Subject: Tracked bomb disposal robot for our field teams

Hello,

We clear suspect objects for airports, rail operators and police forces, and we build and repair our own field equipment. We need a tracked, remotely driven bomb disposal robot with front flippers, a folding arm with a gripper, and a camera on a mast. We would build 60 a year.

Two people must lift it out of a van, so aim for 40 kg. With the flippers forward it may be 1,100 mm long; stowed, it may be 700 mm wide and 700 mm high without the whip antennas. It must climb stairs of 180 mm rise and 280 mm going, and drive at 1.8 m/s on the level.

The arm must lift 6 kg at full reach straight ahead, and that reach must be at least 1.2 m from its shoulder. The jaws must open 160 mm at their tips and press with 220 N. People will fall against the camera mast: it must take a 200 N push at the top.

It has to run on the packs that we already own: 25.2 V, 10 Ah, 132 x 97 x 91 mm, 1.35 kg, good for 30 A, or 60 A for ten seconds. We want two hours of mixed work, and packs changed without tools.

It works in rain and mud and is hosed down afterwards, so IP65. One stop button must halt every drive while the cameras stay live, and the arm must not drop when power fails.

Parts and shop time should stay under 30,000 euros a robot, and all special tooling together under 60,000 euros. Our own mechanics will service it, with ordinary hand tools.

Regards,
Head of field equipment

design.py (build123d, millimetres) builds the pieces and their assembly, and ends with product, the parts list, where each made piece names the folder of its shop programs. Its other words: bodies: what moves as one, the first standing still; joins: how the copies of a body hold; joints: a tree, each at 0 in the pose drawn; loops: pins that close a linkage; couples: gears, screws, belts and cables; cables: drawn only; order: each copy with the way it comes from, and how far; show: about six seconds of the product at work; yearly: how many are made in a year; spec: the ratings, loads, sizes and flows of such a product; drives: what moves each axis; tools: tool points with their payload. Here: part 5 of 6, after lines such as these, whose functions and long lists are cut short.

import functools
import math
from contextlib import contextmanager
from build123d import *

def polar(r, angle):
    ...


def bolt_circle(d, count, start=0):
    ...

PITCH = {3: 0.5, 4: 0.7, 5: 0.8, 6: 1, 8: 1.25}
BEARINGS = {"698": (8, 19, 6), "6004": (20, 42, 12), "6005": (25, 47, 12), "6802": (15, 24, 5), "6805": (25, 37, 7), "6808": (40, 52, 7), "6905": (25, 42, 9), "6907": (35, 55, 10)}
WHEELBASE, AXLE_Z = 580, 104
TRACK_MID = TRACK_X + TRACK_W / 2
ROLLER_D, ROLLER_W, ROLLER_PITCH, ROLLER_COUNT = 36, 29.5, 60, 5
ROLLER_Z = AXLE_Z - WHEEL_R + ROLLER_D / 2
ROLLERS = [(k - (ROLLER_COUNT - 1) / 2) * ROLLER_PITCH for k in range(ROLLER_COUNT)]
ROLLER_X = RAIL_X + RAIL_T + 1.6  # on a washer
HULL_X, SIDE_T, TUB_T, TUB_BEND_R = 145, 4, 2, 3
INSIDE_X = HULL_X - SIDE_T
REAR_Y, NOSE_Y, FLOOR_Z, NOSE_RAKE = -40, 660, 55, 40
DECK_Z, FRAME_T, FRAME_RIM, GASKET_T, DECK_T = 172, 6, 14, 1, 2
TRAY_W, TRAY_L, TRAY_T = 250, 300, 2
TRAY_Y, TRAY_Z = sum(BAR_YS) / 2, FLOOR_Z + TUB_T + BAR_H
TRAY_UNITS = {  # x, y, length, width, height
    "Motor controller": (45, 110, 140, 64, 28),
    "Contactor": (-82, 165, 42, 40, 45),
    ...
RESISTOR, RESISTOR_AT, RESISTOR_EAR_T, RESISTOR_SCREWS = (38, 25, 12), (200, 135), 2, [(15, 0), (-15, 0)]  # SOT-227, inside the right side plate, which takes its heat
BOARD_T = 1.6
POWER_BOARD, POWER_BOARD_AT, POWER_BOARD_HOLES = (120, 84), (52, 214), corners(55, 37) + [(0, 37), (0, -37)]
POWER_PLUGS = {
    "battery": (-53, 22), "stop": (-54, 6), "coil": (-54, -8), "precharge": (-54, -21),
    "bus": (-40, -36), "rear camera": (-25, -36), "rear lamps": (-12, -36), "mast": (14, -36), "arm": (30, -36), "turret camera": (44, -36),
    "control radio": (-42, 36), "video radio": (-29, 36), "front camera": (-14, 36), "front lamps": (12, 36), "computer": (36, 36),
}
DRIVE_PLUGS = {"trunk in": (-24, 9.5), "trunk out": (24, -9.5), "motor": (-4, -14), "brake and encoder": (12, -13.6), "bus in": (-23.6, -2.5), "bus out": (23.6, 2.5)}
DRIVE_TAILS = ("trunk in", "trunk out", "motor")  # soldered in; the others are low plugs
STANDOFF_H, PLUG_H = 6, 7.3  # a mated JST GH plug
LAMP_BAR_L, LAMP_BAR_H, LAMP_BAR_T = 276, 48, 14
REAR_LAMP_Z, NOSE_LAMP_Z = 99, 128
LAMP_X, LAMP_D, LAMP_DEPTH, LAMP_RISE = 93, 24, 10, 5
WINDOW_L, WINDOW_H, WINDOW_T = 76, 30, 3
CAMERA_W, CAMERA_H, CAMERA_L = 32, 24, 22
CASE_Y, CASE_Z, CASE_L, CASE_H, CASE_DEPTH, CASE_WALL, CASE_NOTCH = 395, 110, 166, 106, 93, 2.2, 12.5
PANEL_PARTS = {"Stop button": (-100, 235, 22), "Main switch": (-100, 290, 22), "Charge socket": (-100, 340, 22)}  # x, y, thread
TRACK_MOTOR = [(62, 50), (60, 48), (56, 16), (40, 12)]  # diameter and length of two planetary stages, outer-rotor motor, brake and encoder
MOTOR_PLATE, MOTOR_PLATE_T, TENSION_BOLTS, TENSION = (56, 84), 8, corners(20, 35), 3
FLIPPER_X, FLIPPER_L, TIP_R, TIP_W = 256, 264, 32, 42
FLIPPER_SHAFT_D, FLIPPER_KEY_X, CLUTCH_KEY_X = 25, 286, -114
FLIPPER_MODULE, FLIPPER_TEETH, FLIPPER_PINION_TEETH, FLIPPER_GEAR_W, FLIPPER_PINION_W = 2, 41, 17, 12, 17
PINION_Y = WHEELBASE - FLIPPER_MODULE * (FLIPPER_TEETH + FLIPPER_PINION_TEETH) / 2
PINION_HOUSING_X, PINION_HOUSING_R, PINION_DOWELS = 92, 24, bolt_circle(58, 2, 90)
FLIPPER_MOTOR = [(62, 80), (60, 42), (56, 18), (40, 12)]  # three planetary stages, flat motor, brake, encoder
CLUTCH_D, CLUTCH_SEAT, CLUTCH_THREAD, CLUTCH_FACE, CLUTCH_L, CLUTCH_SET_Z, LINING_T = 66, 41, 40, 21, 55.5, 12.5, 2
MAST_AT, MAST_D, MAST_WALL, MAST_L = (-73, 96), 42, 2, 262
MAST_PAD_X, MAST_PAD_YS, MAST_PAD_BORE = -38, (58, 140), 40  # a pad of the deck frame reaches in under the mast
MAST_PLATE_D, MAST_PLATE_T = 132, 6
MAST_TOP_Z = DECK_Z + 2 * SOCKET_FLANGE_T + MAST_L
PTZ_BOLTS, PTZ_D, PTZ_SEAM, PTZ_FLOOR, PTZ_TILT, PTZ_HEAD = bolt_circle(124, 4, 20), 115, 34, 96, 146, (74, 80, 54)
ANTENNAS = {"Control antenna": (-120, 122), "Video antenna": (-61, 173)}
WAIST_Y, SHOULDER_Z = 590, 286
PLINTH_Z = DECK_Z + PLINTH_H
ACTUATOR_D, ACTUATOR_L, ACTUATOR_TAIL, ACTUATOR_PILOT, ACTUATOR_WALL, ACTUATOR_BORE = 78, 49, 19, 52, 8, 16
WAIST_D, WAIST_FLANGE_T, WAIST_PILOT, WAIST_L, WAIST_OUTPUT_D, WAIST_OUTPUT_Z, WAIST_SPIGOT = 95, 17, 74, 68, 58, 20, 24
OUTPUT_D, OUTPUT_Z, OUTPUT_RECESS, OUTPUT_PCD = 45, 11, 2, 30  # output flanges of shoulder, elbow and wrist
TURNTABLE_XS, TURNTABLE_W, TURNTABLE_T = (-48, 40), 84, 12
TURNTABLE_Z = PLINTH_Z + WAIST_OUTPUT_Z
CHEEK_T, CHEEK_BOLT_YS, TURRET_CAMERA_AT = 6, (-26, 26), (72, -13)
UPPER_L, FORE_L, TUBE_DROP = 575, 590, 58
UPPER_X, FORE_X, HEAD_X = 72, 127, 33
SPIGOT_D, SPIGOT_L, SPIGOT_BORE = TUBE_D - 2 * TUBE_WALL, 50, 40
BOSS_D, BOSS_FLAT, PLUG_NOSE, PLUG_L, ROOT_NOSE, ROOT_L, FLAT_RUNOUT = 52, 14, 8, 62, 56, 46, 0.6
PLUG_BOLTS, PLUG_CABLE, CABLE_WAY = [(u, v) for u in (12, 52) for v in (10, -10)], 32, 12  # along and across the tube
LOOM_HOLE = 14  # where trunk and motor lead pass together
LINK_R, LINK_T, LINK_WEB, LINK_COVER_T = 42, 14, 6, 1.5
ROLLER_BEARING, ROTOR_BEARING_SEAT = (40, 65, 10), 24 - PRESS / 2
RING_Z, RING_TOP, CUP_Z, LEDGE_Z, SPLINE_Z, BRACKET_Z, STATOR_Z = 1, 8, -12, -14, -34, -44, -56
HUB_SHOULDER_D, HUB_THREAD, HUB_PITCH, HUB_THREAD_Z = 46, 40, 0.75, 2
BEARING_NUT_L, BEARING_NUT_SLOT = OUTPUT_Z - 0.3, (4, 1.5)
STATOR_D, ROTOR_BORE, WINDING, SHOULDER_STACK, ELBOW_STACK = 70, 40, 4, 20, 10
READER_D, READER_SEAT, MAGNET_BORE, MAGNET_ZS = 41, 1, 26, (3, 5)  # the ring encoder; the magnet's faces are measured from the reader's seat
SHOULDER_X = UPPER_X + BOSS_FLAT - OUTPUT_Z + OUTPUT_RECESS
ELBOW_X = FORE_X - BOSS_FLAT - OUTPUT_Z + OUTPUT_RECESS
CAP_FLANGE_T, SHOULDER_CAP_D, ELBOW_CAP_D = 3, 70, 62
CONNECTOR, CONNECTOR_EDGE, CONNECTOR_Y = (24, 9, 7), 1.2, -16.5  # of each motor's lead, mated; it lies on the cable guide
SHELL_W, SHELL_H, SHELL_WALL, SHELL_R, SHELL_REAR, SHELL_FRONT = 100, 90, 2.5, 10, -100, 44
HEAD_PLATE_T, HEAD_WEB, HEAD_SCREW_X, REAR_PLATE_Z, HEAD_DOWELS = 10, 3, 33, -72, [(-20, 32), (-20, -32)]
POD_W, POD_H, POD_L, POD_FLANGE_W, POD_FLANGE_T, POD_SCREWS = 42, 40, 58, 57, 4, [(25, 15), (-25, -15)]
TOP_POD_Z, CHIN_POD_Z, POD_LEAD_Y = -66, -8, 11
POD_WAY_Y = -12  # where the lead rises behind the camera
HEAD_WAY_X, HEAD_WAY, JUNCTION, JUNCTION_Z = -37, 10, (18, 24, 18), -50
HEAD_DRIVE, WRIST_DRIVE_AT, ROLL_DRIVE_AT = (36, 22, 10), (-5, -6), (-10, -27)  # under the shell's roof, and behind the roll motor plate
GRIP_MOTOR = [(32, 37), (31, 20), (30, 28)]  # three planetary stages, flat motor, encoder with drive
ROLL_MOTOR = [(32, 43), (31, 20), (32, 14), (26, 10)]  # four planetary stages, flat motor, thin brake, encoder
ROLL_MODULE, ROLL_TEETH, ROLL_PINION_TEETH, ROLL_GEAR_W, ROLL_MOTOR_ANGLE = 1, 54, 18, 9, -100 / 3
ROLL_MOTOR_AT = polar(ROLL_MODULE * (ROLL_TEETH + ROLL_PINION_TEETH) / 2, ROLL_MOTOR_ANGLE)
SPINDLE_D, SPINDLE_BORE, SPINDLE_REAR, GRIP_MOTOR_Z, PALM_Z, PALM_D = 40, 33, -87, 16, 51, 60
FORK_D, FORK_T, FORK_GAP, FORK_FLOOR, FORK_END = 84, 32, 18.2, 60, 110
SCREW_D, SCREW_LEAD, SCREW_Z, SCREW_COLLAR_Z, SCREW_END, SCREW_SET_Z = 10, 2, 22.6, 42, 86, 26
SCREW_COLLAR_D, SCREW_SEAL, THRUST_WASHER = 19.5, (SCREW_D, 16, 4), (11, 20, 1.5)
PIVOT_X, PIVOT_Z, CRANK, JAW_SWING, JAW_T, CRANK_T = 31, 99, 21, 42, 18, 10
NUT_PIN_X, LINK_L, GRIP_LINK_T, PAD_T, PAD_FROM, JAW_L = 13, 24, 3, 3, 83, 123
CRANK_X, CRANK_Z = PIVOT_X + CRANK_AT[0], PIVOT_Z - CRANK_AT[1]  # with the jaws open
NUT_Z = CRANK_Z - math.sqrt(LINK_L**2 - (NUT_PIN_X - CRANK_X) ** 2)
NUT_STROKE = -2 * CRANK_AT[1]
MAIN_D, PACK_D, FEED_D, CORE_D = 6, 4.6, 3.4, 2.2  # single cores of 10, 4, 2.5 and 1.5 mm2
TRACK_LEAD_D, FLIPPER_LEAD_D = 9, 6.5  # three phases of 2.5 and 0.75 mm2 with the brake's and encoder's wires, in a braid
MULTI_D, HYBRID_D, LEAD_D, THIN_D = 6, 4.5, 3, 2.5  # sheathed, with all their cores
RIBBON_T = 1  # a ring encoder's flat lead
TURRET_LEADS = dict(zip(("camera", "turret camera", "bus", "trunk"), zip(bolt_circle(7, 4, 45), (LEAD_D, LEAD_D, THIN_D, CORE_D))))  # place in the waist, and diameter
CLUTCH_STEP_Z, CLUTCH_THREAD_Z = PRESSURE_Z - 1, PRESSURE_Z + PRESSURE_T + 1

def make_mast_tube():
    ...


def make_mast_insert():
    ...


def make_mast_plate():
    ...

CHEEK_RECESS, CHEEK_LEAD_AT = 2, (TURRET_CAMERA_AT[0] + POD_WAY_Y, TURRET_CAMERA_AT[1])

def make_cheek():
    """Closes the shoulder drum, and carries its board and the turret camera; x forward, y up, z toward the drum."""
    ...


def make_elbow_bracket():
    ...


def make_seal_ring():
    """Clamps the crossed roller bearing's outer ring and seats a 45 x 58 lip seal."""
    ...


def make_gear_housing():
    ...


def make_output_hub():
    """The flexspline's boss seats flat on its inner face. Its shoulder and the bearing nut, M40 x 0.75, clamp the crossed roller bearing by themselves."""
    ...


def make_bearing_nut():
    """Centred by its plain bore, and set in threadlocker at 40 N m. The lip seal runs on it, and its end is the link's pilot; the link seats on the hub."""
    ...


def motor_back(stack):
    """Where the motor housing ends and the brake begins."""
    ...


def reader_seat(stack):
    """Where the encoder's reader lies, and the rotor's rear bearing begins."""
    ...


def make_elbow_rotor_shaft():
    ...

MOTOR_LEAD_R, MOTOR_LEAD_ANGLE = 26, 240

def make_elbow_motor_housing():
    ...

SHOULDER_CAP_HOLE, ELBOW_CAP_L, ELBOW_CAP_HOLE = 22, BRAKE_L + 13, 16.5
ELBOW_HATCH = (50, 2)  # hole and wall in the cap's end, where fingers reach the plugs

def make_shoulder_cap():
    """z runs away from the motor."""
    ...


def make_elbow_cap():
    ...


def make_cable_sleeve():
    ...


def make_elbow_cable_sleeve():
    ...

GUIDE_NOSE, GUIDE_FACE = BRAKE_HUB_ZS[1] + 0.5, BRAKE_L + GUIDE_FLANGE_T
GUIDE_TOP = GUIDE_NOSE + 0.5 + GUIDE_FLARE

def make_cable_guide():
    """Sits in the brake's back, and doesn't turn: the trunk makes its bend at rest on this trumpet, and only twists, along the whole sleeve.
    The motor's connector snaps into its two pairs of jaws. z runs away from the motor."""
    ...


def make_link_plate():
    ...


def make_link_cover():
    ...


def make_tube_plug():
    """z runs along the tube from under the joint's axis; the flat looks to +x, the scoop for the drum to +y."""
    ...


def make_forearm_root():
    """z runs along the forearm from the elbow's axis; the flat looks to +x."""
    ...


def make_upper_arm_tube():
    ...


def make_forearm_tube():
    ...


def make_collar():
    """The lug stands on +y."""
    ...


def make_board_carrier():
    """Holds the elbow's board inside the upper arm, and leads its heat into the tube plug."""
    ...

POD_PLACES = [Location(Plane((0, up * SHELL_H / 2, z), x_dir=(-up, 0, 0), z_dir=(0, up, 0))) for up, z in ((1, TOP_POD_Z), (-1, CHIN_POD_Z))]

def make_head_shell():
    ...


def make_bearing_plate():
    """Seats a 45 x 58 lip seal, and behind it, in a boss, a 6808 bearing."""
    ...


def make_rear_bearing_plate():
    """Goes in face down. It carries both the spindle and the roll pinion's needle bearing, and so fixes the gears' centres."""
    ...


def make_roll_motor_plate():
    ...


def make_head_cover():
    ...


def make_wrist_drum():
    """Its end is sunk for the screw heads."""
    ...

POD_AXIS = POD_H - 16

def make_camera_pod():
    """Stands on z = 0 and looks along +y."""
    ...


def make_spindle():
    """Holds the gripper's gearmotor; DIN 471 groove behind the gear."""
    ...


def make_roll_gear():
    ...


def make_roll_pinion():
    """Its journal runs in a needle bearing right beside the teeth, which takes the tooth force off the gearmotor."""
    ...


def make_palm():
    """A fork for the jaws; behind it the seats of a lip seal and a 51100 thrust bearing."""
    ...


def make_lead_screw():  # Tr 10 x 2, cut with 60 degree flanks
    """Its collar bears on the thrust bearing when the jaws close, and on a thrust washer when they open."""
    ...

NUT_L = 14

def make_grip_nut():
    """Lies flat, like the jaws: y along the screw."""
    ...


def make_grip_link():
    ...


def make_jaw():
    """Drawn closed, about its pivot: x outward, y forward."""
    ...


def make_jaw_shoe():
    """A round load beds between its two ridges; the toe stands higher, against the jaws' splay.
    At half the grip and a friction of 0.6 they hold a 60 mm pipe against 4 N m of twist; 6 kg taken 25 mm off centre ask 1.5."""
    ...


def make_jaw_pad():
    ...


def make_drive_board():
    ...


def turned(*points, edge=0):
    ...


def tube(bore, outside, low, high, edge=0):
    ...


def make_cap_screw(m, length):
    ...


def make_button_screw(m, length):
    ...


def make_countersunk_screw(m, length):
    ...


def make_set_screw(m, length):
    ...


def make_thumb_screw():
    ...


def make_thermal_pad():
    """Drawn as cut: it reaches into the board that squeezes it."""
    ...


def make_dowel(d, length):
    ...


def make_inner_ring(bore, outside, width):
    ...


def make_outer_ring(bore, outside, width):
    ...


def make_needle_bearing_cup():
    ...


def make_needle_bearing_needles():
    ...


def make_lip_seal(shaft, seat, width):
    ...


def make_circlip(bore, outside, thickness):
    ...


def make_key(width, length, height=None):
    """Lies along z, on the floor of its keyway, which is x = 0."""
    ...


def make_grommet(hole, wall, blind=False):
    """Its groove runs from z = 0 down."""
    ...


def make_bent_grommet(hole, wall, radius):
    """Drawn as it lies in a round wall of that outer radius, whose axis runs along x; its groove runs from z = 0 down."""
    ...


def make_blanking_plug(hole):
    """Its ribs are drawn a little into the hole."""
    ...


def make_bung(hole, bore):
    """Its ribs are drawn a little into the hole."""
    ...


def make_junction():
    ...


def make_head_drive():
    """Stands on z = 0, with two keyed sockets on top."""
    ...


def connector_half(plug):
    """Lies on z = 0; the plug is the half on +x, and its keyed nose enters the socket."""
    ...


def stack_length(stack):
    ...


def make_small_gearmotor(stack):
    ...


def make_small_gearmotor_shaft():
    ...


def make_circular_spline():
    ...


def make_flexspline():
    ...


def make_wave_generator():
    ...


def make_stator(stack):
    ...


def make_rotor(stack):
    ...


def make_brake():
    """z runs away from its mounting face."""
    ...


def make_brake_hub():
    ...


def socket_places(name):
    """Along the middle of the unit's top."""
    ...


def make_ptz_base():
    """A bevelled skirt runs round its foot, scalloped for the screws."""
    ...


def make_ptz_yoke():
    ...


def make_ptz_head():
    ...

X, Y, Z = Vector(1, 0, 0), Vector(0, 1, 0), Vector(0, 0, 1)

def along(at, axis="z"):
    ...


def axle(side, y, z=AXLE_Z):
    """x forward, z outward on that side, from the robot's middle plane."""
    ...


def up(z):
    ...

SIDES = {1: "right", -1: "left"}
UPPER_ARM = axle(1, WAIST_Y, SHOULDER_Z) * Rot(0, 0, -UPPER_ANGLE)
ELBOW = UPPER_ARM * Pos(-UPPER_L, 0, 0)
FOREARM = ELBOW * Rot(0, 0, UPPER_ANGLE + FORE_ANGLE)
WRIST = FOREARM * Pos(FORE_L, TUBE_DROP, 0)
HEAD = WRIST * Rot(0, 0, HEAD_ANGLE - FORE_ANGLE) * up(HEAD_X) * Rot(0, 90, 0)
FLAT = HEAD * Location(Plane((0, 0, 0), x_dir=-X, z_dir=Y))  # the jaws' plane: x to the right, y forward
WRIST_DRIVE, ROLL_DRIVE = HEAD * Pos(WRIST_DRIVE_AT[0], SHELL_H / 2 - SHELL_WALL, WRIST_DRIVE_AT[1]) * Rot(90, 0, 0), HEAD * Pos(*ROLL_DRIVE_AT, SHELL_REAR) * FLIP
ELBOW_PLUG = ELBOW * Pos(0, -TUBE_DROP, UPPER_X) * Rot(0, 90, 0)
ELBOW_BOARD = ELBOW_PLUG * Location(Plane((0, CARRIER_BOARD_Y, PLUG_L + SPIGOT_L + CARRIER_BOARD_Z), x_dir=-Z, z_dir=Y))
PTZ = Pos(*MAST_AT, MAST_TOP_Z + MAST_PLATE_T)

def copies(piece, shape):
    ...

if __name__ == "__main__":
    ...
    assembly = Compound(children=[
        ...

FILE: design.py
        *copies("Brake", make_brake()),  # Brake
        *copies("Brake hub", make_brake_hub()),  # Brake hub
        *copies("Cable guide", make_cable_guide()),  # Cable guide
        *copies("Motor socket", connector_half(False)),  # Motor socket
        *copies("Motor plug", connector_half(True)),  # Motor plug
        *copies("Shoulder cap", make_shoulder_cap()),  # Shoulder cap
        *copies("Grommet 14x3", make_grommet(LOOM_HOLE, 3)),  # Grommet 14x3
        *copies("Cap screw M3x40", make_cap_screw(3, 40)),  # Cap screw M3x40
        *copies("Wave generator", make_wave_generator()),  # Wave generator
        *copies("Shaft circlip 14", make_circlip(13.4, 18, 1)),  # Shaft circlip 14
        *copies("Gear housing", make_gear_housing()),  # Gear housing
        *copies("Crossed roller outer ring", tube(52.4, ROLLER_BEARING[1], 0, ROLLER_BEARING[2], 0.3)),  # Crossed roller outer ring
        *copies("Crossed roller inner ring", tube(ROLLER_BEARING[0], 52.2, 0, ROLLER_BEARING[2], 0.3)),  # Crossed roller inner ring
        *copies("Output hub", make_output_hub()),  # Output hub
        *copies("Bearing nut", make_bearing_nut()),  # Bearing nut
        *copies("Flexspline", make_flexspline()),  # Flexspline
        *copies("Dowel 4x32", make_dowel(4, 32)),  # Dowel 4x32
        *copies("Circular spline", make_circular_spline()),  # Circular spline
        *copies("Cable sleeve", make_cable_sleeve()),  # Cable sleeve
        *copies("Elbow cable sleeve", make_elbow_cable_sleeve()),  # Elbow cable sleeve
        *copies("Seal ring", make_seal_ring()),  # Seal ring
        *copies("Lip seal 45x58", make_lip_seal(45, 58, 7)),  # Lip seal 45x58
        *copies("Cap screw M4x55", make_cap_screw(4, 55)),  # Cap screw M4x55
        *copies("Cheek", make_cheek()),  # Cheek
        *copies("Grommet 8x6", make_grommet(8, 6)),  # Grommet 8x6
        *copies("Drive board", make_drive_board()),  # Drive board
        *copies("Camera pod", make_camera_pod()),  # Camera pod
        *copies("Cap screw M3x8", make_cap_screw(3, 8)),  # Cap screw M3x8
        *copies("Cap screw M5x14", make_cap_screw(5, 14)),  # Cap screw M5x14
        *copies("Tube plug", make_tube_plug()),  # Tube plug
        *copies("Tube plug cap", make_blanking_plug(CABLE_WAY)),  # Tube plug cap
        *copies("Dowel 5x14", make_dowel(5, 14)),  # Dowel 5x14
        *copies("Link plate", make_link_plate()),  # Link plate
        *copies("Upper arm tube", make_upper_arm_tube()),  # Upper arm tube
        *copies("Collar", make_collar()),  # Collar
        *copies("Board carrier", make_board_carrier()),  # Board carrier
        *copies("Thermal pad", make_thermal_pad()),  # Thermal pad
        *copies("Elbow bracket", make_elbow_bracket()),  # Elbow bracket
        *copies("Cable bung 14", make_bung(LOOM_HOLE, 10.5)),  # Cable bung 14
        *copies("Elbow motor housing", make_elbow_motor_housing()),  # Elbow motor housing
        *copies("Elbow stator", make_stator(ELBOW_STACK)),  # Elbow stator
        *copies("Elbow rotor", make_rotor(ELBOW_STACK)),  # Elbow rotor
        *copies("Elbow rotor shaft", make_elbow_rotor_shaft()),  # Elbow rotor shaft
        *copies("Elbow cap", make_elbow_cap()),  # Elbow cap
        *copies("Grommet 14x2", make_bent_grommet(LOOM_HOLE, 2, ELBOW_CAP_D / 2)),  # Grommet 14x2
        *copies("Blind grommet 50x2", make_grommet(*ELBOW_HATCH, blind=True)),  # Blind grommet 50x2
        *copies("Cap screw M3x30", make_cap_screw(3, 30)),  # Cap screw M3x30
        *copies("Button screw M5x12", make_button_screw(5, 12)),  # Button screw M5x12
        *copies("Link cover", make_link_cover()),  # Link cover
        *copies("Forearm root", make_forearm_root()),  # Forearm root
        *copies("Forearm tube", make_forearm_tube()),  # Forearm tube
        *copies("Head shell", make_head_shell()),  # Head shell
        *copies("Blanking plug", make_blanking_plug(10)),  # Blanking plug
        *copies("Grommet 10x3", make_grommet(10, 3)),  # Grommet 10x3
        *copies("Head junction", make_junction()),  # Head junction
        *copies("Head drive", make_head_drive()),  # Head drive
        *copies("Wrist drum", make_wrist_drum()),  # Wrist drum
        *copies("Bearing plate", make_bearing_plate()),  # Bearing plate
        *copies("Rear bearing plate", make_rear_bearing_plate()),  # Rear bearing plate
        *copies("Needle bearing cup", make_needle_bearing_cup()),  # Needle bearing cup
        *copies("Needle bearing needles", make_needle_bearing_needles()),  # Needle bearing needles
        *copies("Bearing 6808 outer ring", make_outer_ring(*BEARINGS["6808"])),  # Bearing 6808 outer ring
        *copies("Bearing 6808 inner ring", make_inner_ring(*BEARINGS["6808"])),  # Bearing 6808 inner ring
        *copies("Spindle", make_spindle()),  # Spindle
        *copies("Grip gearmotor", make_small_gearmotor(GRIP_MOTOR)),  # Grip gearmotor
        *copies("Grip gearmotor shaft", make_small_gearmotor_shaft()),  # Grip gearmotor shaft
        *copies("Cap screw M3x10", make_cap_screw(3, 10)),  # Cap screw M3x10
        *copies("Lead screw", make_lead_screw()),  # Lead screw
        *copies("Thrust washer", tube(*THRUST_WASHER[:2], 0, THRUST_WASHER[2])),  # Thrust washer
        *copies("Set screw M4x4", make_set_screw(4, 4)),  # Set screw M4x4
        *copies("Thrust bearing shaft washer", tube(SCREW_D, 23.8, 0, 2.8, 0.3)),  # Thrust bearing shaft washer
        *copies("Thrust bearing housing washer", tube(11, 24, 2.8, 9, 0.3)),  # Thrust bearing housing washer
        *copies("Palm", make_palm()),  # Palm
        *copies("Lip seal 10x16", make_lip_seal(*SCREW_SEAL)),  # Lip seal 10x16
        *copies("Cap screw M4x12", make_cap_screw(4, 12)),  # Cap screw M4x12
        *copies("Grip nut", make_grip_nut()),  # Grip nut
        *copies("Pin 5x16", make_dowel(5, 16)),  # Pin 5x16
        *copies("Grip link", make_grip_link()),  # Grip link
        *copies("Jaw", make_jaw()),  # Jaw
        *copies("Jaw shoe", make_jaw_shoe()),  # Jaw shoe
        *copies("Countersunk screw M4x10", make_countersunk_screw(4, 10)),  # Countersunk screw M4x10
        *copies("Jaw pad", make_jaw_pad()),  # Jaw pad
        *copies("Pin 6x30", make_dowel(6, 30)),  # Pin 6x30
        *copies("Key 3x8", make_key(3, 8)),  # Key 3x8
        *copies("Roll gear", make_roll_gear()),  # Roll gear
        *copies("Shaft circlip 40", make_circlip(37.5, 46, 1.75)),  # Shaft circlip 40
        *copies("Roll motor plate", make_roll_motor_plate()),  # Roll motor plate
        *copies("Slip ring", turned((0, -20), (22, -20), (22, HEAD_PLATE_T), (8.1, HEAD_PLATE_T), (8.1, 0), (0, 0), edge=0.5)),  # Slip ring
        *copies("Slip ring rotor", turned((0, 0.1), (8, 0.1), (8, 14), (SPINDLE_BORE - 0.1, 14), (SPINDLE_BORE - 0.1, 20), (0, 20), edge=0.5)),  # Slip ring rotor
        *copies("Roll gearmotor", make_small_gearmotor(ROLL_MOTOR)),  # Roll gearmotor
        *copies("Roll gearmotor shaft", make_small_gearmotor_shaft()),  # Roll gearmotor shaft
        *copies("Roll pinion", make_roll_pinion()),  # Roll pinion
        *copies("Set screw M3x3", make_set_screw(3, 3)),  # Set screw M3x3
        *copies("Head cover", make_head_cover()),  # Head cover
        *copies("Mast tube", make_mast_tube()),  # Mast tube
        *copies("Mast insert", make_mast_insert()),  # Mast insert
        *copies("Mast plate", make_mast_plate()),  # Mast plate
        *copies("Cap screw M6x12", make_cap_screw(6, 12)),  # Cap screw M6x12
        *copies("Mast camera base", make_ptz_base()),  # Mast camera base
        *copies("Mast camera yoke", make_ptz_yoke()),  # Mast camera yoke
        *copies("Mast camera head", make_ptz_head()),  # Mast camera head
        *copies("Thumb screw", make_thumb_screw()),  # Thumb screw
    ])


# ================================================================ The product

SHEET, ALUMINIUM, STRONG_ALUMINIUM = "aluminium 5052-H32", "aluminium 6061-T6", "aluminium 7075-T6"
ALLOY_STEEL, STAINLESS, ACETAL = "alloy steel 42CrMo4", "stainless steel 304", "acetal (POM)"
BLACK_POWDER, BLACK_ANODISED, BLACK_PLASTIC, BLACK_RUBBER = "black paint", "black anodised", "black plastic", "black rubber"


def made(folder, material, finish, **more):
    return {"folder": folder, "material": material, "finish": finish, **more}


def bought(name, material, finish, grams, **more):
    return {"bought": name, "material": material, "finish": finish, "grams": grams, **more}


def thread(male, d, pitch, start, end, at=(0, 0)):
    return {"male": male, "d": d, "pitch": pitch, "from": [*at, start], "to": [*at, end]}


def tapped(points, m, start, end):
    return [thread(False, m, PITCH[m], start, end, at) for at in points]


def point(at, *offset):
    return list((at * Pos(*offset)).position if offset else at.position)


def hinge(name, on, moves, at, axis, span=None, **more):
    return {"name": name, "type": "hinge", "on": on, "moves": moves, "at": point(at), "axis": list(axis), **more} | ({"range": span} if span else {})


def drive(joint, by, rated, peak, speed, brake=True):
    return {"joint": joint, "by": by, "rated": rated, "peak": peak, "speed": speed, "brake": brake}


SCREW_TURN = 360 * NUT_STROKE / SCREW_LEAD
# The arm is drawn stowed, close over the deck: shoulder, wrist and waist have their whole range once it is unfolded, and the controller keeps that order.
# Past 110 degrees of wrist, the open jaws must stand upright to pass the forearm.
joints = [
    hinge("flippers", "hull", "flippers", axle(1, WHEELBASE), X),
    hinge("flipper pinion", "hull", "flipper pinion", axle(-1, PINION_Y) * up(-CLUTCH_KEY_X), X),
    hinge("waist", "hull", "turret", Pos(0, WAIST_Y, PLINTH_Z), Z, [-90, 90], after={"elbow": 90, "shoulder": 90}),
    hinge("shoulder", "turret", "upper arm", UPPER_ARM * up(SHOULDER_X), -X, [0, 155], after={"elbow": 90}),
    hinge("shoulder rotor", "turret", "shoulder rotor", UPPER_ARM * up(SHOULDER_X + STATOR_Z), -X),
    hinge("elbow", "upper arm", "forearm", ELBOW * up(ELBOW_X), X, [0, 150]),
    hinge("elbow rotor", "upper arm", "elbow rotor", ELBOW * up(ELBOW_X + STATOR_Z), X),
    hinge("wrist", "forearm", "head", WRIST * up(FORE_X), X, [-135, 135], after={"elbow": 90, "wrist roll": 90}),
    hinge("wrist roll", "head", "hand", HEAD, along(HEAD)),
    hinge("roll pinion", "head", "roll pinion", HEAD * Pos(*ROLL_MOTOR_AT, SHELL_REAR), along(HEAD)),
    hinge("grip", "hand", "lead screw", HEAD * up(SCREW_COLLAR_Z), along(HEAD), [0, SCREW_TURN]),
    {"name": "nut", "type": "slide", "on": "hand", "moves": "nut", "at": point(HEAD, 0, 0, NUT_Z), "axis": list(along(HEAD)), "range": [-NUT_STROKE, 0]},
    hinge("pan", "hull", "camera yoke", PTZ * up(PTZ_SEAM), Z),
    hinge("tilt", "camera yoke", "camera head", PTZ * up(PTZ_TILT), X, [-45, 90]),
]
couples = [
    {"follows": "flipper pinion", "drive": "flippers", "ratio": -FLIPPER_TEETH / FLIPPER_PINION_TEETH, "between": ["Flipper pinion-1", "Flipper gear-1"]},
    {"follows": "shoulder rotor", "drive": "shoulder", "ratio": -160, "between": ["Wave generator-1", "Flexspline-1"], "unit": True},
    {"follows": "elbow rotor", "drive": "elbow", "ratio": -160, "between": ["Wave generator-2", "Flexspline-2"], "unit": True},
    {"follows": "roll pinion", "drive": "wrist roll", "ratio": -ROLL_TEETH / ROLL_PINION_TEETH, "between": ["Roll pinion-1", "Roll gear-1"]},
    {"follows": "nut", "drive": "grip", "ratio": -SCREW_LEAD / 360, "between": ["Grip nut-1", "Lead screw-1"]},
]
drives = [
    drive("flippers", ["Flipper gearmotor-1", "Flipper gearmotor shaft-1"], 80, 110, 30),  # 35 N m x 41/17 x 0.95; the clutch slips just above the peak
    drive("waist", ["Waist actuator-1", "Waist actuator output-1"], 52, 107, 25),  # its bearing is tilted by 145 N m of the 187 allowed; 229 is under a third of its static limit
    # 1.4 N m x 160 x 0.65 = 146, cut to the reducer's limits. Its 140 is a mean over the duty: full reach and payload ask 145 while lifting, and speeding up in 0.5 s 9 more, from the peak; at rest the brake holds.
    # Driven backward the gear passes on 0.46 of that, 0.42 N m, against the brake's 1.3.
    drive("shoulder", ["Shoulder stator-1", "Shoulder rotor-1"], 140, 229, 15),
    drive("elbow", ["Elbow stator-1", "Elbow rotor-1"], 78, 170, 20),  # 0.75 N m x 160 x 0.65; the peak is the board's 5 A
    drive("wrist", ["Joint actuator-1", "Joint actuator output-1"], 52, 107, 30),
    drive("wrist roll", ["Roll gearmotor-1", "Roll gearmotor shaft-1"], 15, 22, 60),  # 5.5 N m x 3 x 0.95
    drive("grip", ["Grip gearmotor-1", "Grip gearmotor shaft-1"], 3, 4.5, 420, brake=False),  # the screw locks itself
    drive("pan", ["Mast camera base-1", "Mast camera yoke-1"], 0.5, 1, 60, brake=False),
    drive("tilt", ["Mast camera yoke-1", "Mast camera head-1"], 0.5, 1, 40, brake=False),
]
loops = []
for k, (side, name) in enumerate(SIDES.items()):
    rear_inner, front_inner, rear, front, root = (f"Wheel half-{5 * k + n}" for n in range(1, 6))
    joints += [
        hinge(f"{name} track", "hull", f"{name} wheel", axle(side, 0) * up(TRACK_MID), -X),
        hinge(f"{name} idler", "hull", f"{name} idler", axle(side, WHEELBASE) * up(TRACK_MID), -X),
        hinge(f"{name} tip wheel", "flippers", f"{name} tip wheel", axle(side, WHEELBASE + FLIPPER_L) * up(FLIPPER_X), -X),
        *[hinge(f"{name} roller {n + 1}", "hull", f"{name} roller {n + 1}", axle(side, WHEELBASE / 2 + y, ROLLER_Z) * up(ROLLER_X + ROLLER_W / 2), -X) for n, y in enumerate(ROLLERS)],
        hinge(f"{name} jaw", "hand", f"{name} jaw", FLAT * Pos(side * PIVOT_X, PIVOT_Z, 0), along(FLAT) * side, [0, JAW_SWING]),
        hinge(f"{name} link", "nut", f"{name} link", FLAT * Pos(side * NUT_PIN_X, NUT_Z, 0), along(FLAT) * side),
    ]
    loops.append({"between": [f"{name} link", f"{name} jaw"], "at": point(FLAT, side * CRANK_X, CRANK_Z, 0), "axis": list(along(FLAT))})
    couples += [
        {"follows": f"{name} idler", "drive": f"{name} track", "between": [front, rear], "belt": f"Main track-{k + 1}"},
        {"follows": f"{name} idler", "drive": f"{name} track", "between": [front_inner, rear_inner], "belt": f"Main track-{k + 1}"},
        {"follows": f"{name} tip wheel", "drive": f"{name} idler", "between": [f"Tip wheel-{k + 1}", root], "belt": f"Flipper track-{k + 1}"},
    ]
    drives.append(drive(f"{name} track", [f"Track gearmotor-{k + 1}", f"Track gearmotor shaft-{k + 1}"], 15, 40, 1080))  # 0.83 N m x 20 x 0.9; 1.8 m/s


def cable(d, *legs, finish=BLACK_RUBBER):
    """legs: (body, frame, corner, corner, ...). Every corner is rounded to a little over three diameters."""
    way = [(body, (frame * Pos(*corner)).position) for body, frame, *points in legs for corner in points]
    runs = [b - a for (_, a), (_, b) in zip(way, way[1:])]
    through = [(*way[0], runs[0])]
    for (body, corner), before, after in zip(way[1:], runs, runs[1:]):
        back = min(3.1 * d * math.tan(math.radians(before.get_angle(after)) / 2), 0.95 * before.length, 0.95 * after.length)
        if back < 0.5:
            through.append((body, corner, after))
        else:
            through += [(body, corner - before.normalized() * back, before), (body, corner + after.normalized() * back, after)]
    through.append((*way[-1], runs[-1]))
    return {"d": d, "finish": finish, "through": [[body, list(at), list(run.normalized())] for body, at, run in through]}


def socket(name, label):
    x, y, *_, height = TRAY_UNITS[name]
    return x + socket_places(name)[label], y, TRAY_Z + TRAY_T + height


def plug(label):
    x, y = POWER_PLUGS[label]
    return POWER_BOARD_AT[0] + x, POWER_BOARD_AT[1] + y, TRAY_Z + TRAY_T + STANDOFF_H + BOARD_T


def panel(name, offset=0):
    x, y, *_ = (PANEL_PARTS | ANTENNAS)[name]
    return x + offset, y, DECK_Z - (12 if name in ANTENNAS else 40)


def loom(d, level, start, *rest, ends_upright=True):
    """A lead in the hull: straight up or down from its socket to that level, and along the given places."""
    last = [(*rest[-1][:2], level), rest[-1]] if ends_upright else [rest[-1]]
    return cable(d, ("hull", Pos(), start, (*start[:2], level), *[(*p, level)[:3] for p in rest[:-1]], *last))


def twin(d, level, *places, **words):
    """Plus and minus, side by side."""
    return [loom(d, level + s * d / 2, *[(x, y + s * d / 2, *z) for x, y, *z in places], **words) for s in (1, -1)]


def drive_plug(label):
    """The lead's end, and a place over it."""
    z = BOARD_T + PLUG_H * (label not in DRIVE_TAILS)
    return (*DRIVE_PLUGS[label], z), (*DRIVE_PLUGS[label], 15)


def junction(y, z):
    """A place on the head's splitter, in shares of its half width and half length."""
    return HEAD_WAY_X, y * JUNCTION[1] / 2, JUNCTION_Z + z * JUNCTION[2] / 2


# The trunk is three leads side by side: screened CAN with the run line; a flat twin of 2 x 1.5 mm2, drawn by its thickness; and the cameras' own 12 V pair and coax.
# In-line plugs that pass the 7 mm guides part it under the plinth, under both link covers and in the elbow's cap; they are left out
TRUNK = {"bus": (-1, THIN_D), "trunk": (0, CORE_D), "camera": (1, LEAD_D)}  # lane and diameter
LANE, BUNDLE = 2.4, dict(zip(TRUNK, bolt_circle(3.4, 3, 210)))  # side by side; and drawn together, in the hollow shafts
OVER_GUIDE, WAIST_LEVEL = GUIDE_TOP + 2, 121
UNDER_COVER = BOSS_FLAT + LINK_T - LEAD_D / 2 - 0.1
LINK_WAY = [(0, 0, UNDER_COVER), (-PLUG_CABLE, -TUBE_DROP, UNDER_COVER), (-PLUG_CABLE, -TUBE_DROP, 0), (-PLUG_L - SPIGOT_L, -TUBE_DROP, 0)]  # from the hollow shaft through the plug into the tube
SHOULDER_DRIVE, ELBOW_DRIVE = axle(1, WAIST_Y, SHOULDER_Z) * up(SHOULDER_X), ELBOW * up(ELBOW_X)
SHOULDER_BOARD = axle(1, WAIST_Y, SHOULDER_Z) * up(TURNTABLE_XS[0] - CHEEK_RECESS + STANDOFF_H)
SHOULDER_HOLE, ELBOW_HOLE = motor_back(SHOULDER_STACK) - SHOULDER_CAP_HOLE, motor_back(ELBOW_STACK) - ELBOW_CAP_HOLE
MOTOR_LEAD_X, FLIPPER_MOTOR_BACK_X = INSIDE_X - MOTOR_PLATE_T - stack_length(TRACK_MOTOR[:2]) - 6, stack_length(FLIPPER_MOTOR) + MOTOR_PLATE_T - PINION_HOUSING_X
REAR_WALL_Y, LAMP_BACK, CAMERA_BACK = REAR_Y + TUB_T, GASKET_T + LAMP_BAR_T - LAMP_DEPTH, CAMERA_L + WINDOW_T + 0.5 - LAMP_BAR_T - GASKET_T
POD_CAMERA_BACK = (0, POD_L / 2 - CAMERA_L, POD_AXIS)
TURRET_POD = axle(1, WAIST_Y, SHOULDER_Z) * Pos(*TURRET_CAMERA_AT, TURNTABLE_XS[0] - CHEEK_T) * Location(Plane((0, 0, 0), x_dir=Y, z_dir=-Z))

WAIST_FOOT_Z, WRIST_TAIL_X = PLINTH_Z - WAIST_L, ACTUATOR_TAIL - SHELL_W / 2
WRIST_WAY_X = (WRIST_TAIL_X - SPINDLE_D / 2) / 2  # between the actuator's tail and the spindle
PACK_LEAD_X, PACK_WAYS = HULL_X + GASKET_T + 0.4, {1: 70, -1: -100}


def waist_socket(angle):
    """On the side of the actuator's drive."""
    x, y = polar(WAIST_PILOT / 2 - 1, angle)
    return x, WAIST_Y + y, WAIST_FOOT_Z + 12


def through_waist(start, x, y):
    """From a socket in the hull, over the flipper shaft and up in front of it, to the top of the turntable, that far off the waist's axis; without a socket, from the actuator's own."""
    low = WAIST_FOOT_Z - 10
    run = [(*start[:2], WAIST_LEVEL), (106 + x, 230, WAIST_LEVEL), (106 + x, WAIST_Y + 20 + y, WAIST_LEVEL), (44, WAIST_Y + 12 + y, low)] if start else [(-24, WAIST_Y + 12, low)]
    return ("hull", Pos(), start or (-24, WAIST_Y + 12, WAIST_FOOT_Z), *run, (x, WAIST_Y + 4 + y, low), (x, WAIST_Y + y, 150)), ("turret", Pos(x, WAIST_Y + y, 0), (0, 0, TURNTABLE_Z + TURNTABLE_T + 10))


def through_sleeve(name, fixed, moving, at, stack):
    """Over the cable guide and along the hollow shaft, in which the lead twists, to the output's bung."""
    frame, back = at * Pos(*BUNDLE[name]), motor_back(stack)
    return (fixed, frame, (0, 0, back - OVER_GUIDE), (0, 0, back)), (moving, frame, (0, 0, 3), (0, 0, OUTPUT_Z))


def round_guide(side, stack, angles, rise=0):
    """Round the cable guide to the motor's plug (side 1) or socket (-1): the slack on which the pair is lifted out."""
    z = motor_back(stack) - GUIDE_FACE - CONNECTOR[2] / 2 - rise
    return *[(*polar(23, 90 - side * angle), z) for angle in angles], (side * (CONNECTOR[0] / 2 + 8), -CONNECTOR_Y, z), (side * CONNECTOR[0] / 2, -CONNECTOR_Y, z)


def motor_leads(label, d, lane):
    """From that outlet of both drive boards to the motors' plugs."""
    return [cable(d, ("turret", SHOULDER_BOARD, *drive_plug(label)), ("turret", SHOULDER_DRIVE, *round_guide(1, SHOULDER_STACK, (120, 85), lane))),
            cable(d, ("upper arm", ELBOW_BOARD, *drive_plug(label), (40, -7, 14 + lane)), ("upper arm", ELBOW_PLUG, (2.4, lane, PLUG_L + 12), (2.4, lane, PLUG_CABLE + 2.4)),
                  ("upper arm", ELBOW_DRIVE, (PLUG_CABLE + 2.4, lane - TUBE_DROP, STATOR_Z - 14), (2 + lane, -TUBE_DROP + 6, ELBOW_HOLE), (2 + lane, -ELBOW_CAP_D / 2, ELBOW_HOLE),
                   *round_guide(1, ELBOW_STACK, (165, 125, 85), lane)))]


def motor_tails(body, at, stack):
    """From winding and encoder reader to the motor's socket: loose cores, latched into it with the brake's once they are through housing and brake."""
    turn, reader = motor_back(stack) - OVER_GUIDE, reader_seat(stack) + READER_SEAT + RIBBON_T / 2
    phases, signals, rim = (polar(r, MOTOR_LEAD_ANGLE) for r in (MOTOR_LEAD_R + 0.6, MOTOR_LEAD_R - 1.8, READER_D / 2))
    return [cable(FEED_D, (body, at, (*phases, STATOR_Z - stack - WINDING), (*phases, turn), *round_guide(-1, stack, (115, 82), -1.5))),
            cable(RIBBON_T, (body, at, (*rim, reader), (*signals, reader), (*signals, turn), *round_guide(-1, stack, (115, 82), 1.5)))]

def trunk(name, start):
    """One lead from the hull to the head's splitter. Power and bus stop at both drive boards; the cameras' lead passes them by."""
    lane, d = TRUNK[name]
    side, slot = Pos(0, lane * LANE), Pos(*polar(lane * LANE, -29))
    waist = [*through_waist(start, *TURRET_LEADS[name][0]), ("turret", SHOULDER_DRIVE * Pos(lane * LANE, 0), (0, -SHOULDER_CAP_D / 2 - 16, SHOULDER_HOLE), (0, -22, SHOULDER_HOLE))]
    upper = [*through_sleeve(name, "turret", "upper arm", SHOULDER_DRIVE, SHOULDER_STACK), ("upper arm", UPPER_ARM * up(UPPER_X) * slot, *LINK_WAY), ("upper arm", ELBOW_BOARD, (-60, lane * LANE, 15))]
    fore = [("upper arm", ELBOW_BOARD, (40, lane * LANE, 15)), ("upper arm", ELBOW_PLUG * side, (-2, 0, PLUG_L + 12), (-2, 0, PLUG_CABLE - 2)), ("upper arm", ELBOW_DRIVE * side, (PLUG_CABLE - 2, -TUBE_DROP, STATOR_Z - 14)),
            ("upper arm", ELBOW_DRIVE * Pos(lane * LANE - 1, 0), (0, -TUBE_DROP, ELBOW_HOLE - 2), (0, -24, ELBOW_HOLE - 2), (0, -14, motor_back(ELBOW_STACK) - OVER_GUIDE)),
            *through_sleeve(name, "upper arm", "forearm", ELBOW_DRIVE, ELBOW_STACK),
            ("forearm", FOREARM * up(FORE_X) * side, (0, 0, 0), (ROOT_L + SPIGOT_L, 0, 0)), ("forearm", WRIST * up(FORE_X) * slot, *LINK_WAY[::-1], (0, 0, -BOSS_FLAT)),
            ("head", HEAD * side, (-SHELL_W / 2 - 10, 0, 0), (WRIST_WAY_X, 0, 0), (WRIST_WAY_X, 0, -ACTUATOR_PILOT / 2), junction(0, 1))]
    if name == "camera":
        return [cable(d, *waist, *upper, *fore)]
    into, out = drive_plug(f"{name} in")[::-1], drive_plug(f"{name} out")
    return [cable(d, *waist, ("turret", SHOULDER_BOARD, *into)), cable(d, ("turret", SHOULDER_BOARD, *out), *upper, ("upper arm", ELBOW_BOARD, *into)), cable(d, ("upper arm", ELBOW_BOARD, *out), *fore)]


# Rails
#   Battery, 25.2 V (29.4 full), 60 A, 120 A for 10 s: two 10 Ah packs -> an ideal diode and a 40 A fuse each -> fuse block. No pack can charge the other;
#     while only the fuller one delivers, the controller keeps to 30 A. Each pack's charge port and thermistor have their own poles in the charge socket.
#   Motor rail, 25.2 V: fuse block -> 100 A contactor -> motor controller, brake chopper and arm fuses. All rated loads together take 47 A, all peaks 89 A.
#     The power board precharges it through 10 ohm, closes the contactor within 3 V of the battery, and refuses to start if the rail stays up with the contactor open.
#     From 31 V on the chopper burns all braking energy, whether the contactor is open or shut: 530 W at most; a stop from 1.8 m/s gives 74 J, a stair 130 W.
#   Trunk, 25.2 V, 15 A fuse: rated loads 10 A, all peaks 15.5 A. Each branch of the head's splitter has a resettable fuse. A drive board trips by itself on a shorted motor or lead;
#     its clipped-in 7 A fuse opens only when the board has failed. It clamps surges at 38 V, under its parts' 40.
#   Run line, 25.2 V, 0.65 A on a 1.1 A resettable fuse: power board -> the stop button's second contact -> a core of the bus lead, to every drive, and one of the mast's lead, to its camera's pan and tilt.
#   12 V, 2 x 3.5 A and 5 V, 3.5 A, from converters for 60 V behind a 53 V clamp: 5 A fuse -> main switch -> power board. They stay live when the stop button is pressed.
#   3.3 V on the power board and 5 V on each drive board: their own logic and encoders.
# Loads
#   Track gearmotors (40 A peak in the phases, 30 A at most from the rail) and flipper gearmotor (8 A), their brakes and encoders: the motor controller's three channels, one hybrid lead each.
#   Flipper encoder: the motor controller's encoder input.
#   Stop button: one contact opens the contactor's coil, the other the run line; the main switch opens both. The run line feeds the brakes of shoulder and elbow, holds their bridges on,
#     and is the safe torque off input of all other drives: without it every bridge is off and every brake shut, whatever the software, the DC links or the contactor do.
#   Waist actuator (2.5 A): its own 5 A fuse; the bus lead runs through it into the trunk.
#   Wrist actuator (2.5 A) and roll gearmotor (1.25 A), their brakes and encoders: one head drive each, on the head's splitter. Grip gearmotor (1.25 A): its own drive, through the slip ring.
#   Shoulder and elbow motors (5 A peak), brakes and ring encoders: one drive board each, on the trunk, through a connector in the motor's cap with two poles a phase.
#   12 V A, 1.6 A: mast camera (with RS-485), turret camera, and the head's two, between which the splitter switches; apart from the motor rail and its return.
#   12 V B, 1.8 A: hull cameras, lamps and radios. Every camera and lamp lead has its own resettable fuse. Computer: 5 V and CAN from the power board, and Ethernet from the tether.
cables = [
    *[lead for s, x in PACK_WAYS.items() for lead in twin(PACK_D, CASE_Z, socket("Pack diodes", f"{SIDES[s]} pack"), (x, CASE_Y), (s * PACK_LEAD_X, CASE_Y, CASE_Z), ends_upright=False)],
    *[lead for name in SIDES.values() for lead in twin(PACK_D, 102, socket("Pack diodes", f"{name} out"), socket("Fuse holder", f"{name} pack"))],
    *twin(CORE_D, 120, socket("Motor controller", "supply"), socket("Brake chopper", "rail")),
    *twin(CORE_D, RESISTOR_AT[1], socket("Brake chopper", "resistor"), (100, RESISTOR_AT[0]), (INSIDE_X - RESISTOR[2], *RESISTOR_AT), ends_upright=False),
    loom(THIN_D, 106, plug("precharge"), socket("Arm fuse", "precharge")),
    # The leads to the hatch have slack, so that it comes off before they are unplugged; drawn taut
    *[loom(FEED_D, CASE_Z + 2.6, panel("Charge socket", 2 * s - 2), (x, CASE_Y - 2.6), (s * PACK_LEAD_X, CASE_Y - 2.6, CASE_Z + 2.6), ends_upright=False) for s, x in PACK_WAYS.items()],
    loom(HYBRID_D, 115, socket("Computer", "tether"), panel("Charge socket", 5)),
    loom(HYBRID_D, 107.5, socket("Fuse holder", "switch"), panel("Main switch")),
    *twin(MAIN_D, 137, socket("Fuse holder", "motors"), socket("Contactor", "in")),
    *twin(MAIN_D, 152, socket("Contactor", "out"), (MAST_PAD_X + 16, MAST_PAD_YS[1] + 16), socket("Motor controller", "supply")),
    *twin(FEED_D, 112, socket("Motor controller", "supply"), socket("Arm fuse", "in")),
    loom(HYBRID_D, 100, socket("Fuse holder", "board"), plug("battery")),
    loom(THIN_D, 118, plug("stop"), panel("Stop button")),
    loom(THIN_D, 128, plug("coil"), socket("Contactor", "coil")),
    loom(THIN_D, 112, plug("bus"), socket("Motor controller", "bus")),
    loom(MULTI_D, 118, plug("computer"), socket("Computer", "supply")),
    *[loom(THIN_D, level, plug(name.lower()), socket(name, "supply")) for name, level in (("Control radio", 104), ("Video radio", 108))],
    *[loom(LEAD_D, level, socket(name, "data"), socket("Computer", name.lower())) for name, level in (("Control radio", 115), ("Video radio", 121))],
    loom(THIN_D, 103, socket("Control radio", "antenna"), (-112, 205), (-112, 180), (-112, 165, 136), (-120, 145, 136), (*ANTENNAS["Control antenna"], 136), panel("Control antenna"), ends_upright=False),
    loom(THIN_D, 124, socket("Video radio", "antenna"), (-50, 250), panel("Video antenna")),
    *[loom(TRACK_LEAD_D, 127, socket("Motor controller", f"{name} track"), (s * MOTOR_LEAD_X, 65), (s * MOTOR_LEAD_X, 17.6, 125.8), ends_upright=False) for s, name in SIDES.items()],
    loom(FLIPPER_LEAD_D, 131, socket("Motor controller", "flippers"), (-12, 400), (FLIPPER_MOTOR_BACK_X + 24, 470, 112), (FLIPPER_MOTOR_BACK_X + 24, PINION_Y, AXLE_Z), (FLIPPER_MOTOR_BACK_X, PINION_Y, AXLE_Z), ends_upright=False),
    loom(LEAD_D, 134, socket("Motor controller", "encoder"), (INSIDE_X - 12, 440), (INSIDE_X - 12, 500, AXLE_Z), (INSIDE_X - 12, WHEELBASE - 28, AXLE_Z), ends_upright=False),
    loom(LEAD_D, 110, plug("rear camera"), (22, 165), (0, 60, 100), (0, 20, REAR_LAMP_Z + LAMP_RISE), (0, REAR_Y + CAMERA_BACK, REAR_LAMP_Z + LAMP_RISE), ends_upright=False),
    loom(LEAD_D, 126, plug("front camera"), (78, 480), (78, 632), (0, 632, NOSE_LAMP_Z + LAMP_RISE), (0, NOSE_Y - CAMERA_BACK, NOSE_LAMP_Z + LAMP_RISE), ends_upright=False),
    *[loom(2, 143, plug("rear lamps"), (s * 20, 55), (s * LAMP_X, 20), (s * LAMP_X, REAR_WALL_Y + 4), (s * LAMP_X, REAR_WALL_Y + 4, REAR_LAMP_Z + LAMP_RISE), (s * LAMP_X, REAR_Y - LAMP_BACK, REAR_LAMP_Z + LAMP_RISE), ends_upright=False) for s in SIDES],
    *[loom(2, 129, plug("front lamps"), (s * LAMP_X, 410), (s * LAMP_X, 460, 152), (s * LAMP_X, 615, 152), (s * LAMP_X, 640, NOSE_LAMP_Z + LAMP_RISE), (s * LAMP_X, NOSE_Y + LAMP_BACK, NOSE_LAMP_Z + LAMP_RISE), ends_upright=False)
      for s in SIDES],
    loom(HYBRID_D, 145, plug("mast"), (MAST_PAD_X + 10, MAST_AT[1]), (*MAST_AT, MAST_TOP_Z + MAST_PLATE_T)),
    loom(HYBRID_D, 117, socket("Arm fuse", "waist"), (116, 230), (116, 400), (116, 480, WAIST_FOOT_Z + 12), (100, WAIST_Y, WAIST_FOOT_Z + 12), waist_socket(0), ends_upright=False),
    loom(THIN_D, 122, socket("Motor controller", "arm"), (112, 230), (112, 400), (110, 480, WAIST_FOOT_Z + 12), (90, WAIST_Y - 33, WAIST_FOOT_Z + 12), waist_socket(-20), ends_upright=False),
    *trunk("bus", None), *trunk("trunk", socket("Arm fuse", "trunk")), *trunk("camera", plug("arm")),
    cable(LEAD_D, *through_waist(plug("turret camera"), *TURRET_LEADS["turret camera"][0]), ("turret", TURRET_POD, (-40, -20, -CHEEK_T - 12), (0, POD_WAY_Y, -CHEEK_T - 12), (0, POD_WAY_Y, POD_AXIS), POD_CAMERA_BACK)),
    *motor_leads("motor", FEED_D, -1.5), *motor_leads("brake and encoder", THIN_D, 1.5),
    *motor_tails("turret", SHOULDER_DRIVE, SHOULDER_STACK), *motor_tails("upper arm", ELBOW_DRIVE, ELBOW_STACK),
    cable(LEAD_D, ("head", HEAD, junction(0.7, 1), (HEAD_WAY_X, 9, -34)), ("head", WRIST_DRIVE, (-20, -20, 21), (-HEAD_DRIVE[0] / 4, 0, 19), (-HEAD_DRIVE[0] / 4, 0, HEAD_DRIVE[2] - 4))),
    cable(LEAD_D, ("head", WRIST_DRIVE, (HEAD_DRIVE[0] / 4, 0, HEAD_DRIVE[2] - 4), (HEAD_DRIVE[0] / 4, 0, 19)), ("head", HEAD, (-20, 20, 6), (WRIST_TAIL_X, 20, 6))),
    cable(HYBRID_D, ("head", HEAD, junction(0, -1), (HEAD_WAY_X, 0, SHELL_REAR - 36), (0, 0, SHELL_REAR - 36), (0, 0, SHELL_REAR - 20))),
    cable(LEAD_D, ("head", HEAD, (-3, -6, SHELL_REAR - 20), (-3, -6, SHELL_REAR - 32)), ("head", ROLL_DRIVE, (-HEAD_DRIVE[0] / 4, 0, 32), (-HEAD_DRIVE[0] / 4, 0, HEAD_DRIVE[2] - 4))),
    cable(LEAD_D, ("head", ROLL_DRIVE, (HEAD_DRIVE[0] / 4, 0, HEAD_DRIVE[2] - 4), (HEAD_DRIVE[0] / 4, 0, 70)), ("head", HEAD, (ROLL_MOTOR_AT[0] - ROLL_MOTOR[2][0] / 2, ROLL_MOTOR_AT[1], SHELL_REAR - 70))),
    cable(LEAD_D, ("hand", HEAD, (0, 0, SHELL_REAR + 20), (0, 0, GRIP_MOTOR_Z - stack_length(GRIP_MOTOR)))),
    *[cable(LEAD_D, ("head", HEAD, junction(way, 0), junction(2.5 * way, 0)), ("head", HEAD * at, (0, POD_LEAD_Y, -14), (0, POD_LEAD_Y, 6), (0, POD_WAY_Y, 6), (0, POD_WAY_Y, POD_AXIS), POD_CAMERA_BACK)) for way, at in zip((1, -1), POD_PLACES)],
]

product = {
    "name": "Tracked bomb disposal robot with flippers, arm and mast camera",
    "yearly": 60,
    "pieces": {
        "Tub": made("tub", SHEET, BLACK_POWDER),
        "Floor bar": made("floor_bar", ALUMINIUM, BLACK_POWDER),
        "Right side plate": made("right_side_plate", ALUMINIUM, BLACK_POWDER),
        "Left side plate": made("left_side_plate", ALUMINIUM, BLACK_POWDER),
        "Deck frame": made("deck_frame", ALUMINIUM, BLACK_POWDER),
        "Roller shelf": made("roller_shelf", ALUMINIUM, BLACK_POWDER),
        "Roller rail": made("roller_rail", ALUMINIUM, BLACK_POWDER),
        "Nut ring": made("nut_ring", ALUMINIUM, BLACK_ANODISED),
        "Stub axle": made("stub_axle", STRONG_ALUMINIUM, BLACK_ANODISED),
        "Clutch hub": made("clutch_hub", ALLOY_STEEL, "blackened steel", threads=[thread(True, CLUTCH_THREAD, 1.5, CLUTCH_L, CLUTCH_THREAD_Z)]),
        "Flipper gear": made("flipper_gear", ALLOY_STEEL, "blackened steel"),
        "Pressure plate": made("pressure_plate", ALLOY_STEEL, "blackened steel"),
        "Flipper shaft": made("flipper_shaft", STRONG_ALUMINIUM, BLACK_ANODISED),
        "Motor plate": made("motor_plate", ALUMINIUM, BLACK_ANODISED),
        "Flipper pinion": made("flipper_pinion", ALLOY_STEEL, "blackened steel"),
        "Axle housing": made("axle_housing", ALUMINIUM, BLACK_ANODISED),
        "Rear axle": made("rear_axle", ALLOY_STEEL, "blackened steel"),
        "Seal sleeve": made("seal_sleeve", STAINLESS, "stainless steel"),
        "Jack block": made("jack_block", ALUMINIUM, BLACK_ANODISED),
        "Rear hub": made("rear_hub", ALUMINIUM, BLACK_ANODISED),
        "Front hub": made("front_hub", ALUMINIUM, BLACK_ANODISED),
        "Wheel half": made("wheel_half", "PA6", BLACK_PLASTIC),
        "Main track": made("main_track", "rubber NR", BLACK_RUBBER),
        "Wheel ring": made("wheel_ring", ALUMINIUM, BLACK_ANODISED),
        "Roller": made("roller", ACETAL, BLACK_PLASTIC),
        "Case gasket": made("case_gasket", "foam", BLACK_RUBBER),
        "Battery case": made("battery_case", "PC-ABS V0", BLACK_PLASTIC),
        "Lid gasket": made("lid_gasket", "foam", BLACK_RUBBER),
        "Battery lid": made("battery_lid", ALUMINIUM, BLACK_ANODISED),
        "Flipper track": made("flipper_track", "rubber NR", BLACK_RUBBER),
        "Flipper hub": made("flipper_hub", STRONG_ALUMINIUM, BLACK_ANODISED),
        "Flipper plate": made("flipper_plate", STRONG_ALUMINIUM, BLACK_ANODISED),
        "Hub disc": made("hub_disc", ALUMINIUM, BLACK_ANODISED),
        "Hub cap": made("hub_cap", ALUMINIUM, BLACK_ANODISED),
        "Tip wheel": made("tip_wheel", ACETAL, BLACK_PLASTIC),
        "Tip axle": made("tip_axle", STRONG_ALUMINIUM, BLACK_ANODISED),
        "Lamp gasket": made("lamp_gasket", "foam", BLACK_RUBBER),
        "Lamp bar": made("lamp_bar", ALUMINIUM, BLACK_ANODISED),
        "Window": made("window", "acrylic", "clear"),
        "Tray": made("tray", ALUMINIUM, BLACK_ANODISED),
        "Power board": made("power_board", "FR4", "green"),
        "Deck gasket": made("deck_gasket", "foam", BLACK_RUBBER),
        "Deck": made("deck", SHEET, BLACK_POWDER),
        "Hook foot": made("hook_foot", ALUMINIUM, BLACK_ANODISED),
        "Hook": made("hook", ALUMINIUM, BLACK_ANODISED),
        "Grip": made("grip", ALUMINIUM, BLACK_ANODISED),
        "Hatch": made("hatch", STRONG_ALUMINIUM, BLACK_ANODISED),
        "Mast socket": made("mast_socket", ALUMINIUM, BLACK_ANODISED),
        "Plinth": made("plinth", ALUMINIUM, BLACK_ANODISED),
        "Turntable": made("turntable", ALUMINIUM, BLACK_ANODISED),
        "Shoulder bracket": made("shoulder_bracket", STRONG_ALUMINIUM, BLACK_ANODISED),
        "Shoulder motor housing": made("shoulder_motor_housing", ALUMINIUM, BLACK_ANODISED),
        "Shoulder rotor shaft": made("shoulder_rotor_shaft", STRONG_ALUMINIUM, BLACK_ANODISED),
        "Shoulder cap": made("shoulder_cap", ALUMINIUM, BLACK_ANODISED),
        "Gear housing": made("gear_housing", ALUMINIUM, BLACK_ANODISED),
        "Output hub": made("output_hub", STRONG_ALUMINIUM, BLACK_ANODISED, threads=[thread(True, HUB_THREAD, HUB_PITCH, OUTPUT_Z, HUB_THREAD_Z + 1)]),
        "Bearing nut": made("bearing_nut", STAINLESS, "stainless steel", threads=[thread(False, HUB_THREAD, HUB_PITCH, BEARING_NUT_L, HUB_THREAD_Z + 2)]),
        "Cable sleeve": made("cable_sleeve", STAINLESS, "stainless steel"),
        "Seal ring": made("seal_ring", ALUMINIUM, BLACK_ANODISED),
        "Cheek": made("cheek", ALUMINIUM, BLACK_ANODISED),
        "Drive board": made("drive_board", "FR4", "green"),
        "Camera pod": made("camera_pod", "PA12", BLACK_PLASTIC),
        "Tube plug": made("tube_plug", STRONG_ALUMINIUM, BLACK_ANODISED),
        "Link plate": made("link_plate", STRONG_ALUMINIUM, BLACK_ANODISED),
        "Upper arm tube": made("upper_arm_tube", ALUMINIUM, BLACK_ANODISED),
        "Collar": made("collar", ALUMINIUM, BLACK_ANODISED),
        "Board carrier": made("board_carrier", ALUMINIUM, BLACK_ANODISED),
        "Elbow bracket": made("elbow_bracket", STRONG_ALUMINIUM, BLACK_ANODISED),
        "Elbow motor housing": made("elbow_motor_housing", ALUMINIUM, BLACK_ANODISED),
        "Elbow rotor shaft": made("elbow_rotor_shaft", STRONG_ALUMINIUM, BLACK_ANODISED),
        "Elbow cap": made("elbow_cap", ALUMINIUM, BLACK_ANODISED),
        "Link cover": made("link_cover", ALUMINIUM, BLACK_ANODISED),
        "Forearm root": made("forearm_root", STRONG_ALUMINIUM, BLACK_ANODISED),
        "Forearm tube": made("forearm_tube", ALUMINIUM, BLACK_ANODISED),
        "Head shell": made("head_shell", ALUMINIUM, BLACK_ANODISED),
        "Wrist drum": made("wrist_drum", ALUMINIUM, BLACK_ANODISED),
        "Bearing plate": made("bearing_plate", ALUMINIUM, BLACK_ANODISED),
        "Spindle": made("spindle", STRONG_ALUMINIUM, BLACK_ANODISED),
        "Lead screw": made("lead_screw", STAINLESS, "stainless steel", threads=[thread(True, SCREW_D, SCREW_LEAD, SCREW_END, FORK_FLOOR)]),
        "Palm": made("palm", STRONG_ALUMINIUM, BLACK_ANODISED),
        "Grip nut": made("grip_nut", "phosphor bronze", "bronze", threads=[{"male": False, "d": SCREW_D, "pitch": SCREW_LEAD, "from": [0, NUT_L / 2, 0], "to": [0, -NUT_L / 2, 0]}]),
        "Grip link": made("grip_link", STAINLESS, "stainless steel"),
        "Jaw": made("jaw", STRONG_ALUMINIUM, BLACK_ANODISED),
        "Jaw pad": made("jaw_pad", "rubber NR", BLACK_RUBBER),
        "Roll gear": made("roll_gear", ALLOY_STEEL, "blackened steel"),
        "Roll motor plate": made("roll_motor_plate", ALUMINIUM, BLACK_ANODISED),
        "Roll pinion": made("roll_pinion", ALLOY_STEEL, "blackened steel"),
        "Head cover": made("head_cover", "PA12", BLACK_PLASTIC),
        "Mast tube": made("mast_tube", ALUMINIUM, BLACK_ANODISED),
        "Mast insert": made("mast_insert", ALUMINIUM, BLACK_ANODISED),
        "Mast plate": made("mast_plate", ALUMINIUM, BLACK_ANODISED),
        "Cross rib": made("cross_rib", ALUMINIUM, BLACK_POWDER),
        "Pinion housing": made("pinion_housing", ALUMINIUM, BLACK_ANODISED),
        "Flipper slide": made("flipper_slide", ACETAL, BLACK_PLASTIC),
        "Elbow cable sleeve": made("elbow_cable_sleeve", STAINLESS, "stainless steel"),
        "Rear bearing plate": made("rear_bearing_plate", ALUMINIUM, BLACK_ANODISED),
        "Jaw shoe": made("jaw_shoe", STRONG_ALUMINIUM, BLACK_ANODISED),
        "Mast knee": made("mast_knee", ALUMINIUM, BLACK_POWDER),
        "Cable guide": made("cable_guide", "PA12", BLACK_PLASTIC),
        "Clinch nut M3": {"bought": "CLINCH M3"},
        "Clinch nut M6": {"bought": "CLINCH M6"},
        "Lip seal 25x35": bought("rotary shaft seal 25 x 35 x 7, type A, nbr", "rubber NBR", "black rubber", 6),
        "Bearing 6005 outer ring": {"bought": "BEARING 6005"},
        "Bearing 6005 inner ring": {"bought": "BEARING 6005"},
        "Flanged bush": bought("flanged composite bush 25 x 28 x 21.5", "bronze and PTFE", "bronze", 25),
        "Flipper encoder": bought("absolute hollow shaft encoder, bore 25, 14 bit, 5 V", "aluminium", "black plastic", 30),
        "Flipper encoder ring": bought("absolute hollow shaft encoder, bore 25, 14 bit, 5 V", "steel", "steel", 25),
        "Clutch lining": bought("moulded friction ring 66 x 41 x 2, for bonding", "friction lining", "brown", 9),
        "Disc spring": bought("disc spring 66 x 40.5 x 2.8, drawn pressed to 7.3 kN", "spring steel", "blackened steel", 47),
        "Clutch nut": bought("self-locking slotted shaft nut GUK M40 x 1.5, 56 x 12", "steel", "zinc steel", 88, threads=[thread(False, CLUTCH_THREAD, 1.5, 0, 8.5)]),
        "Key 8x36": bought("parallel key DIN6885 A 8 x 7 x 36, steel C45", "steel C45", "steel", 15),
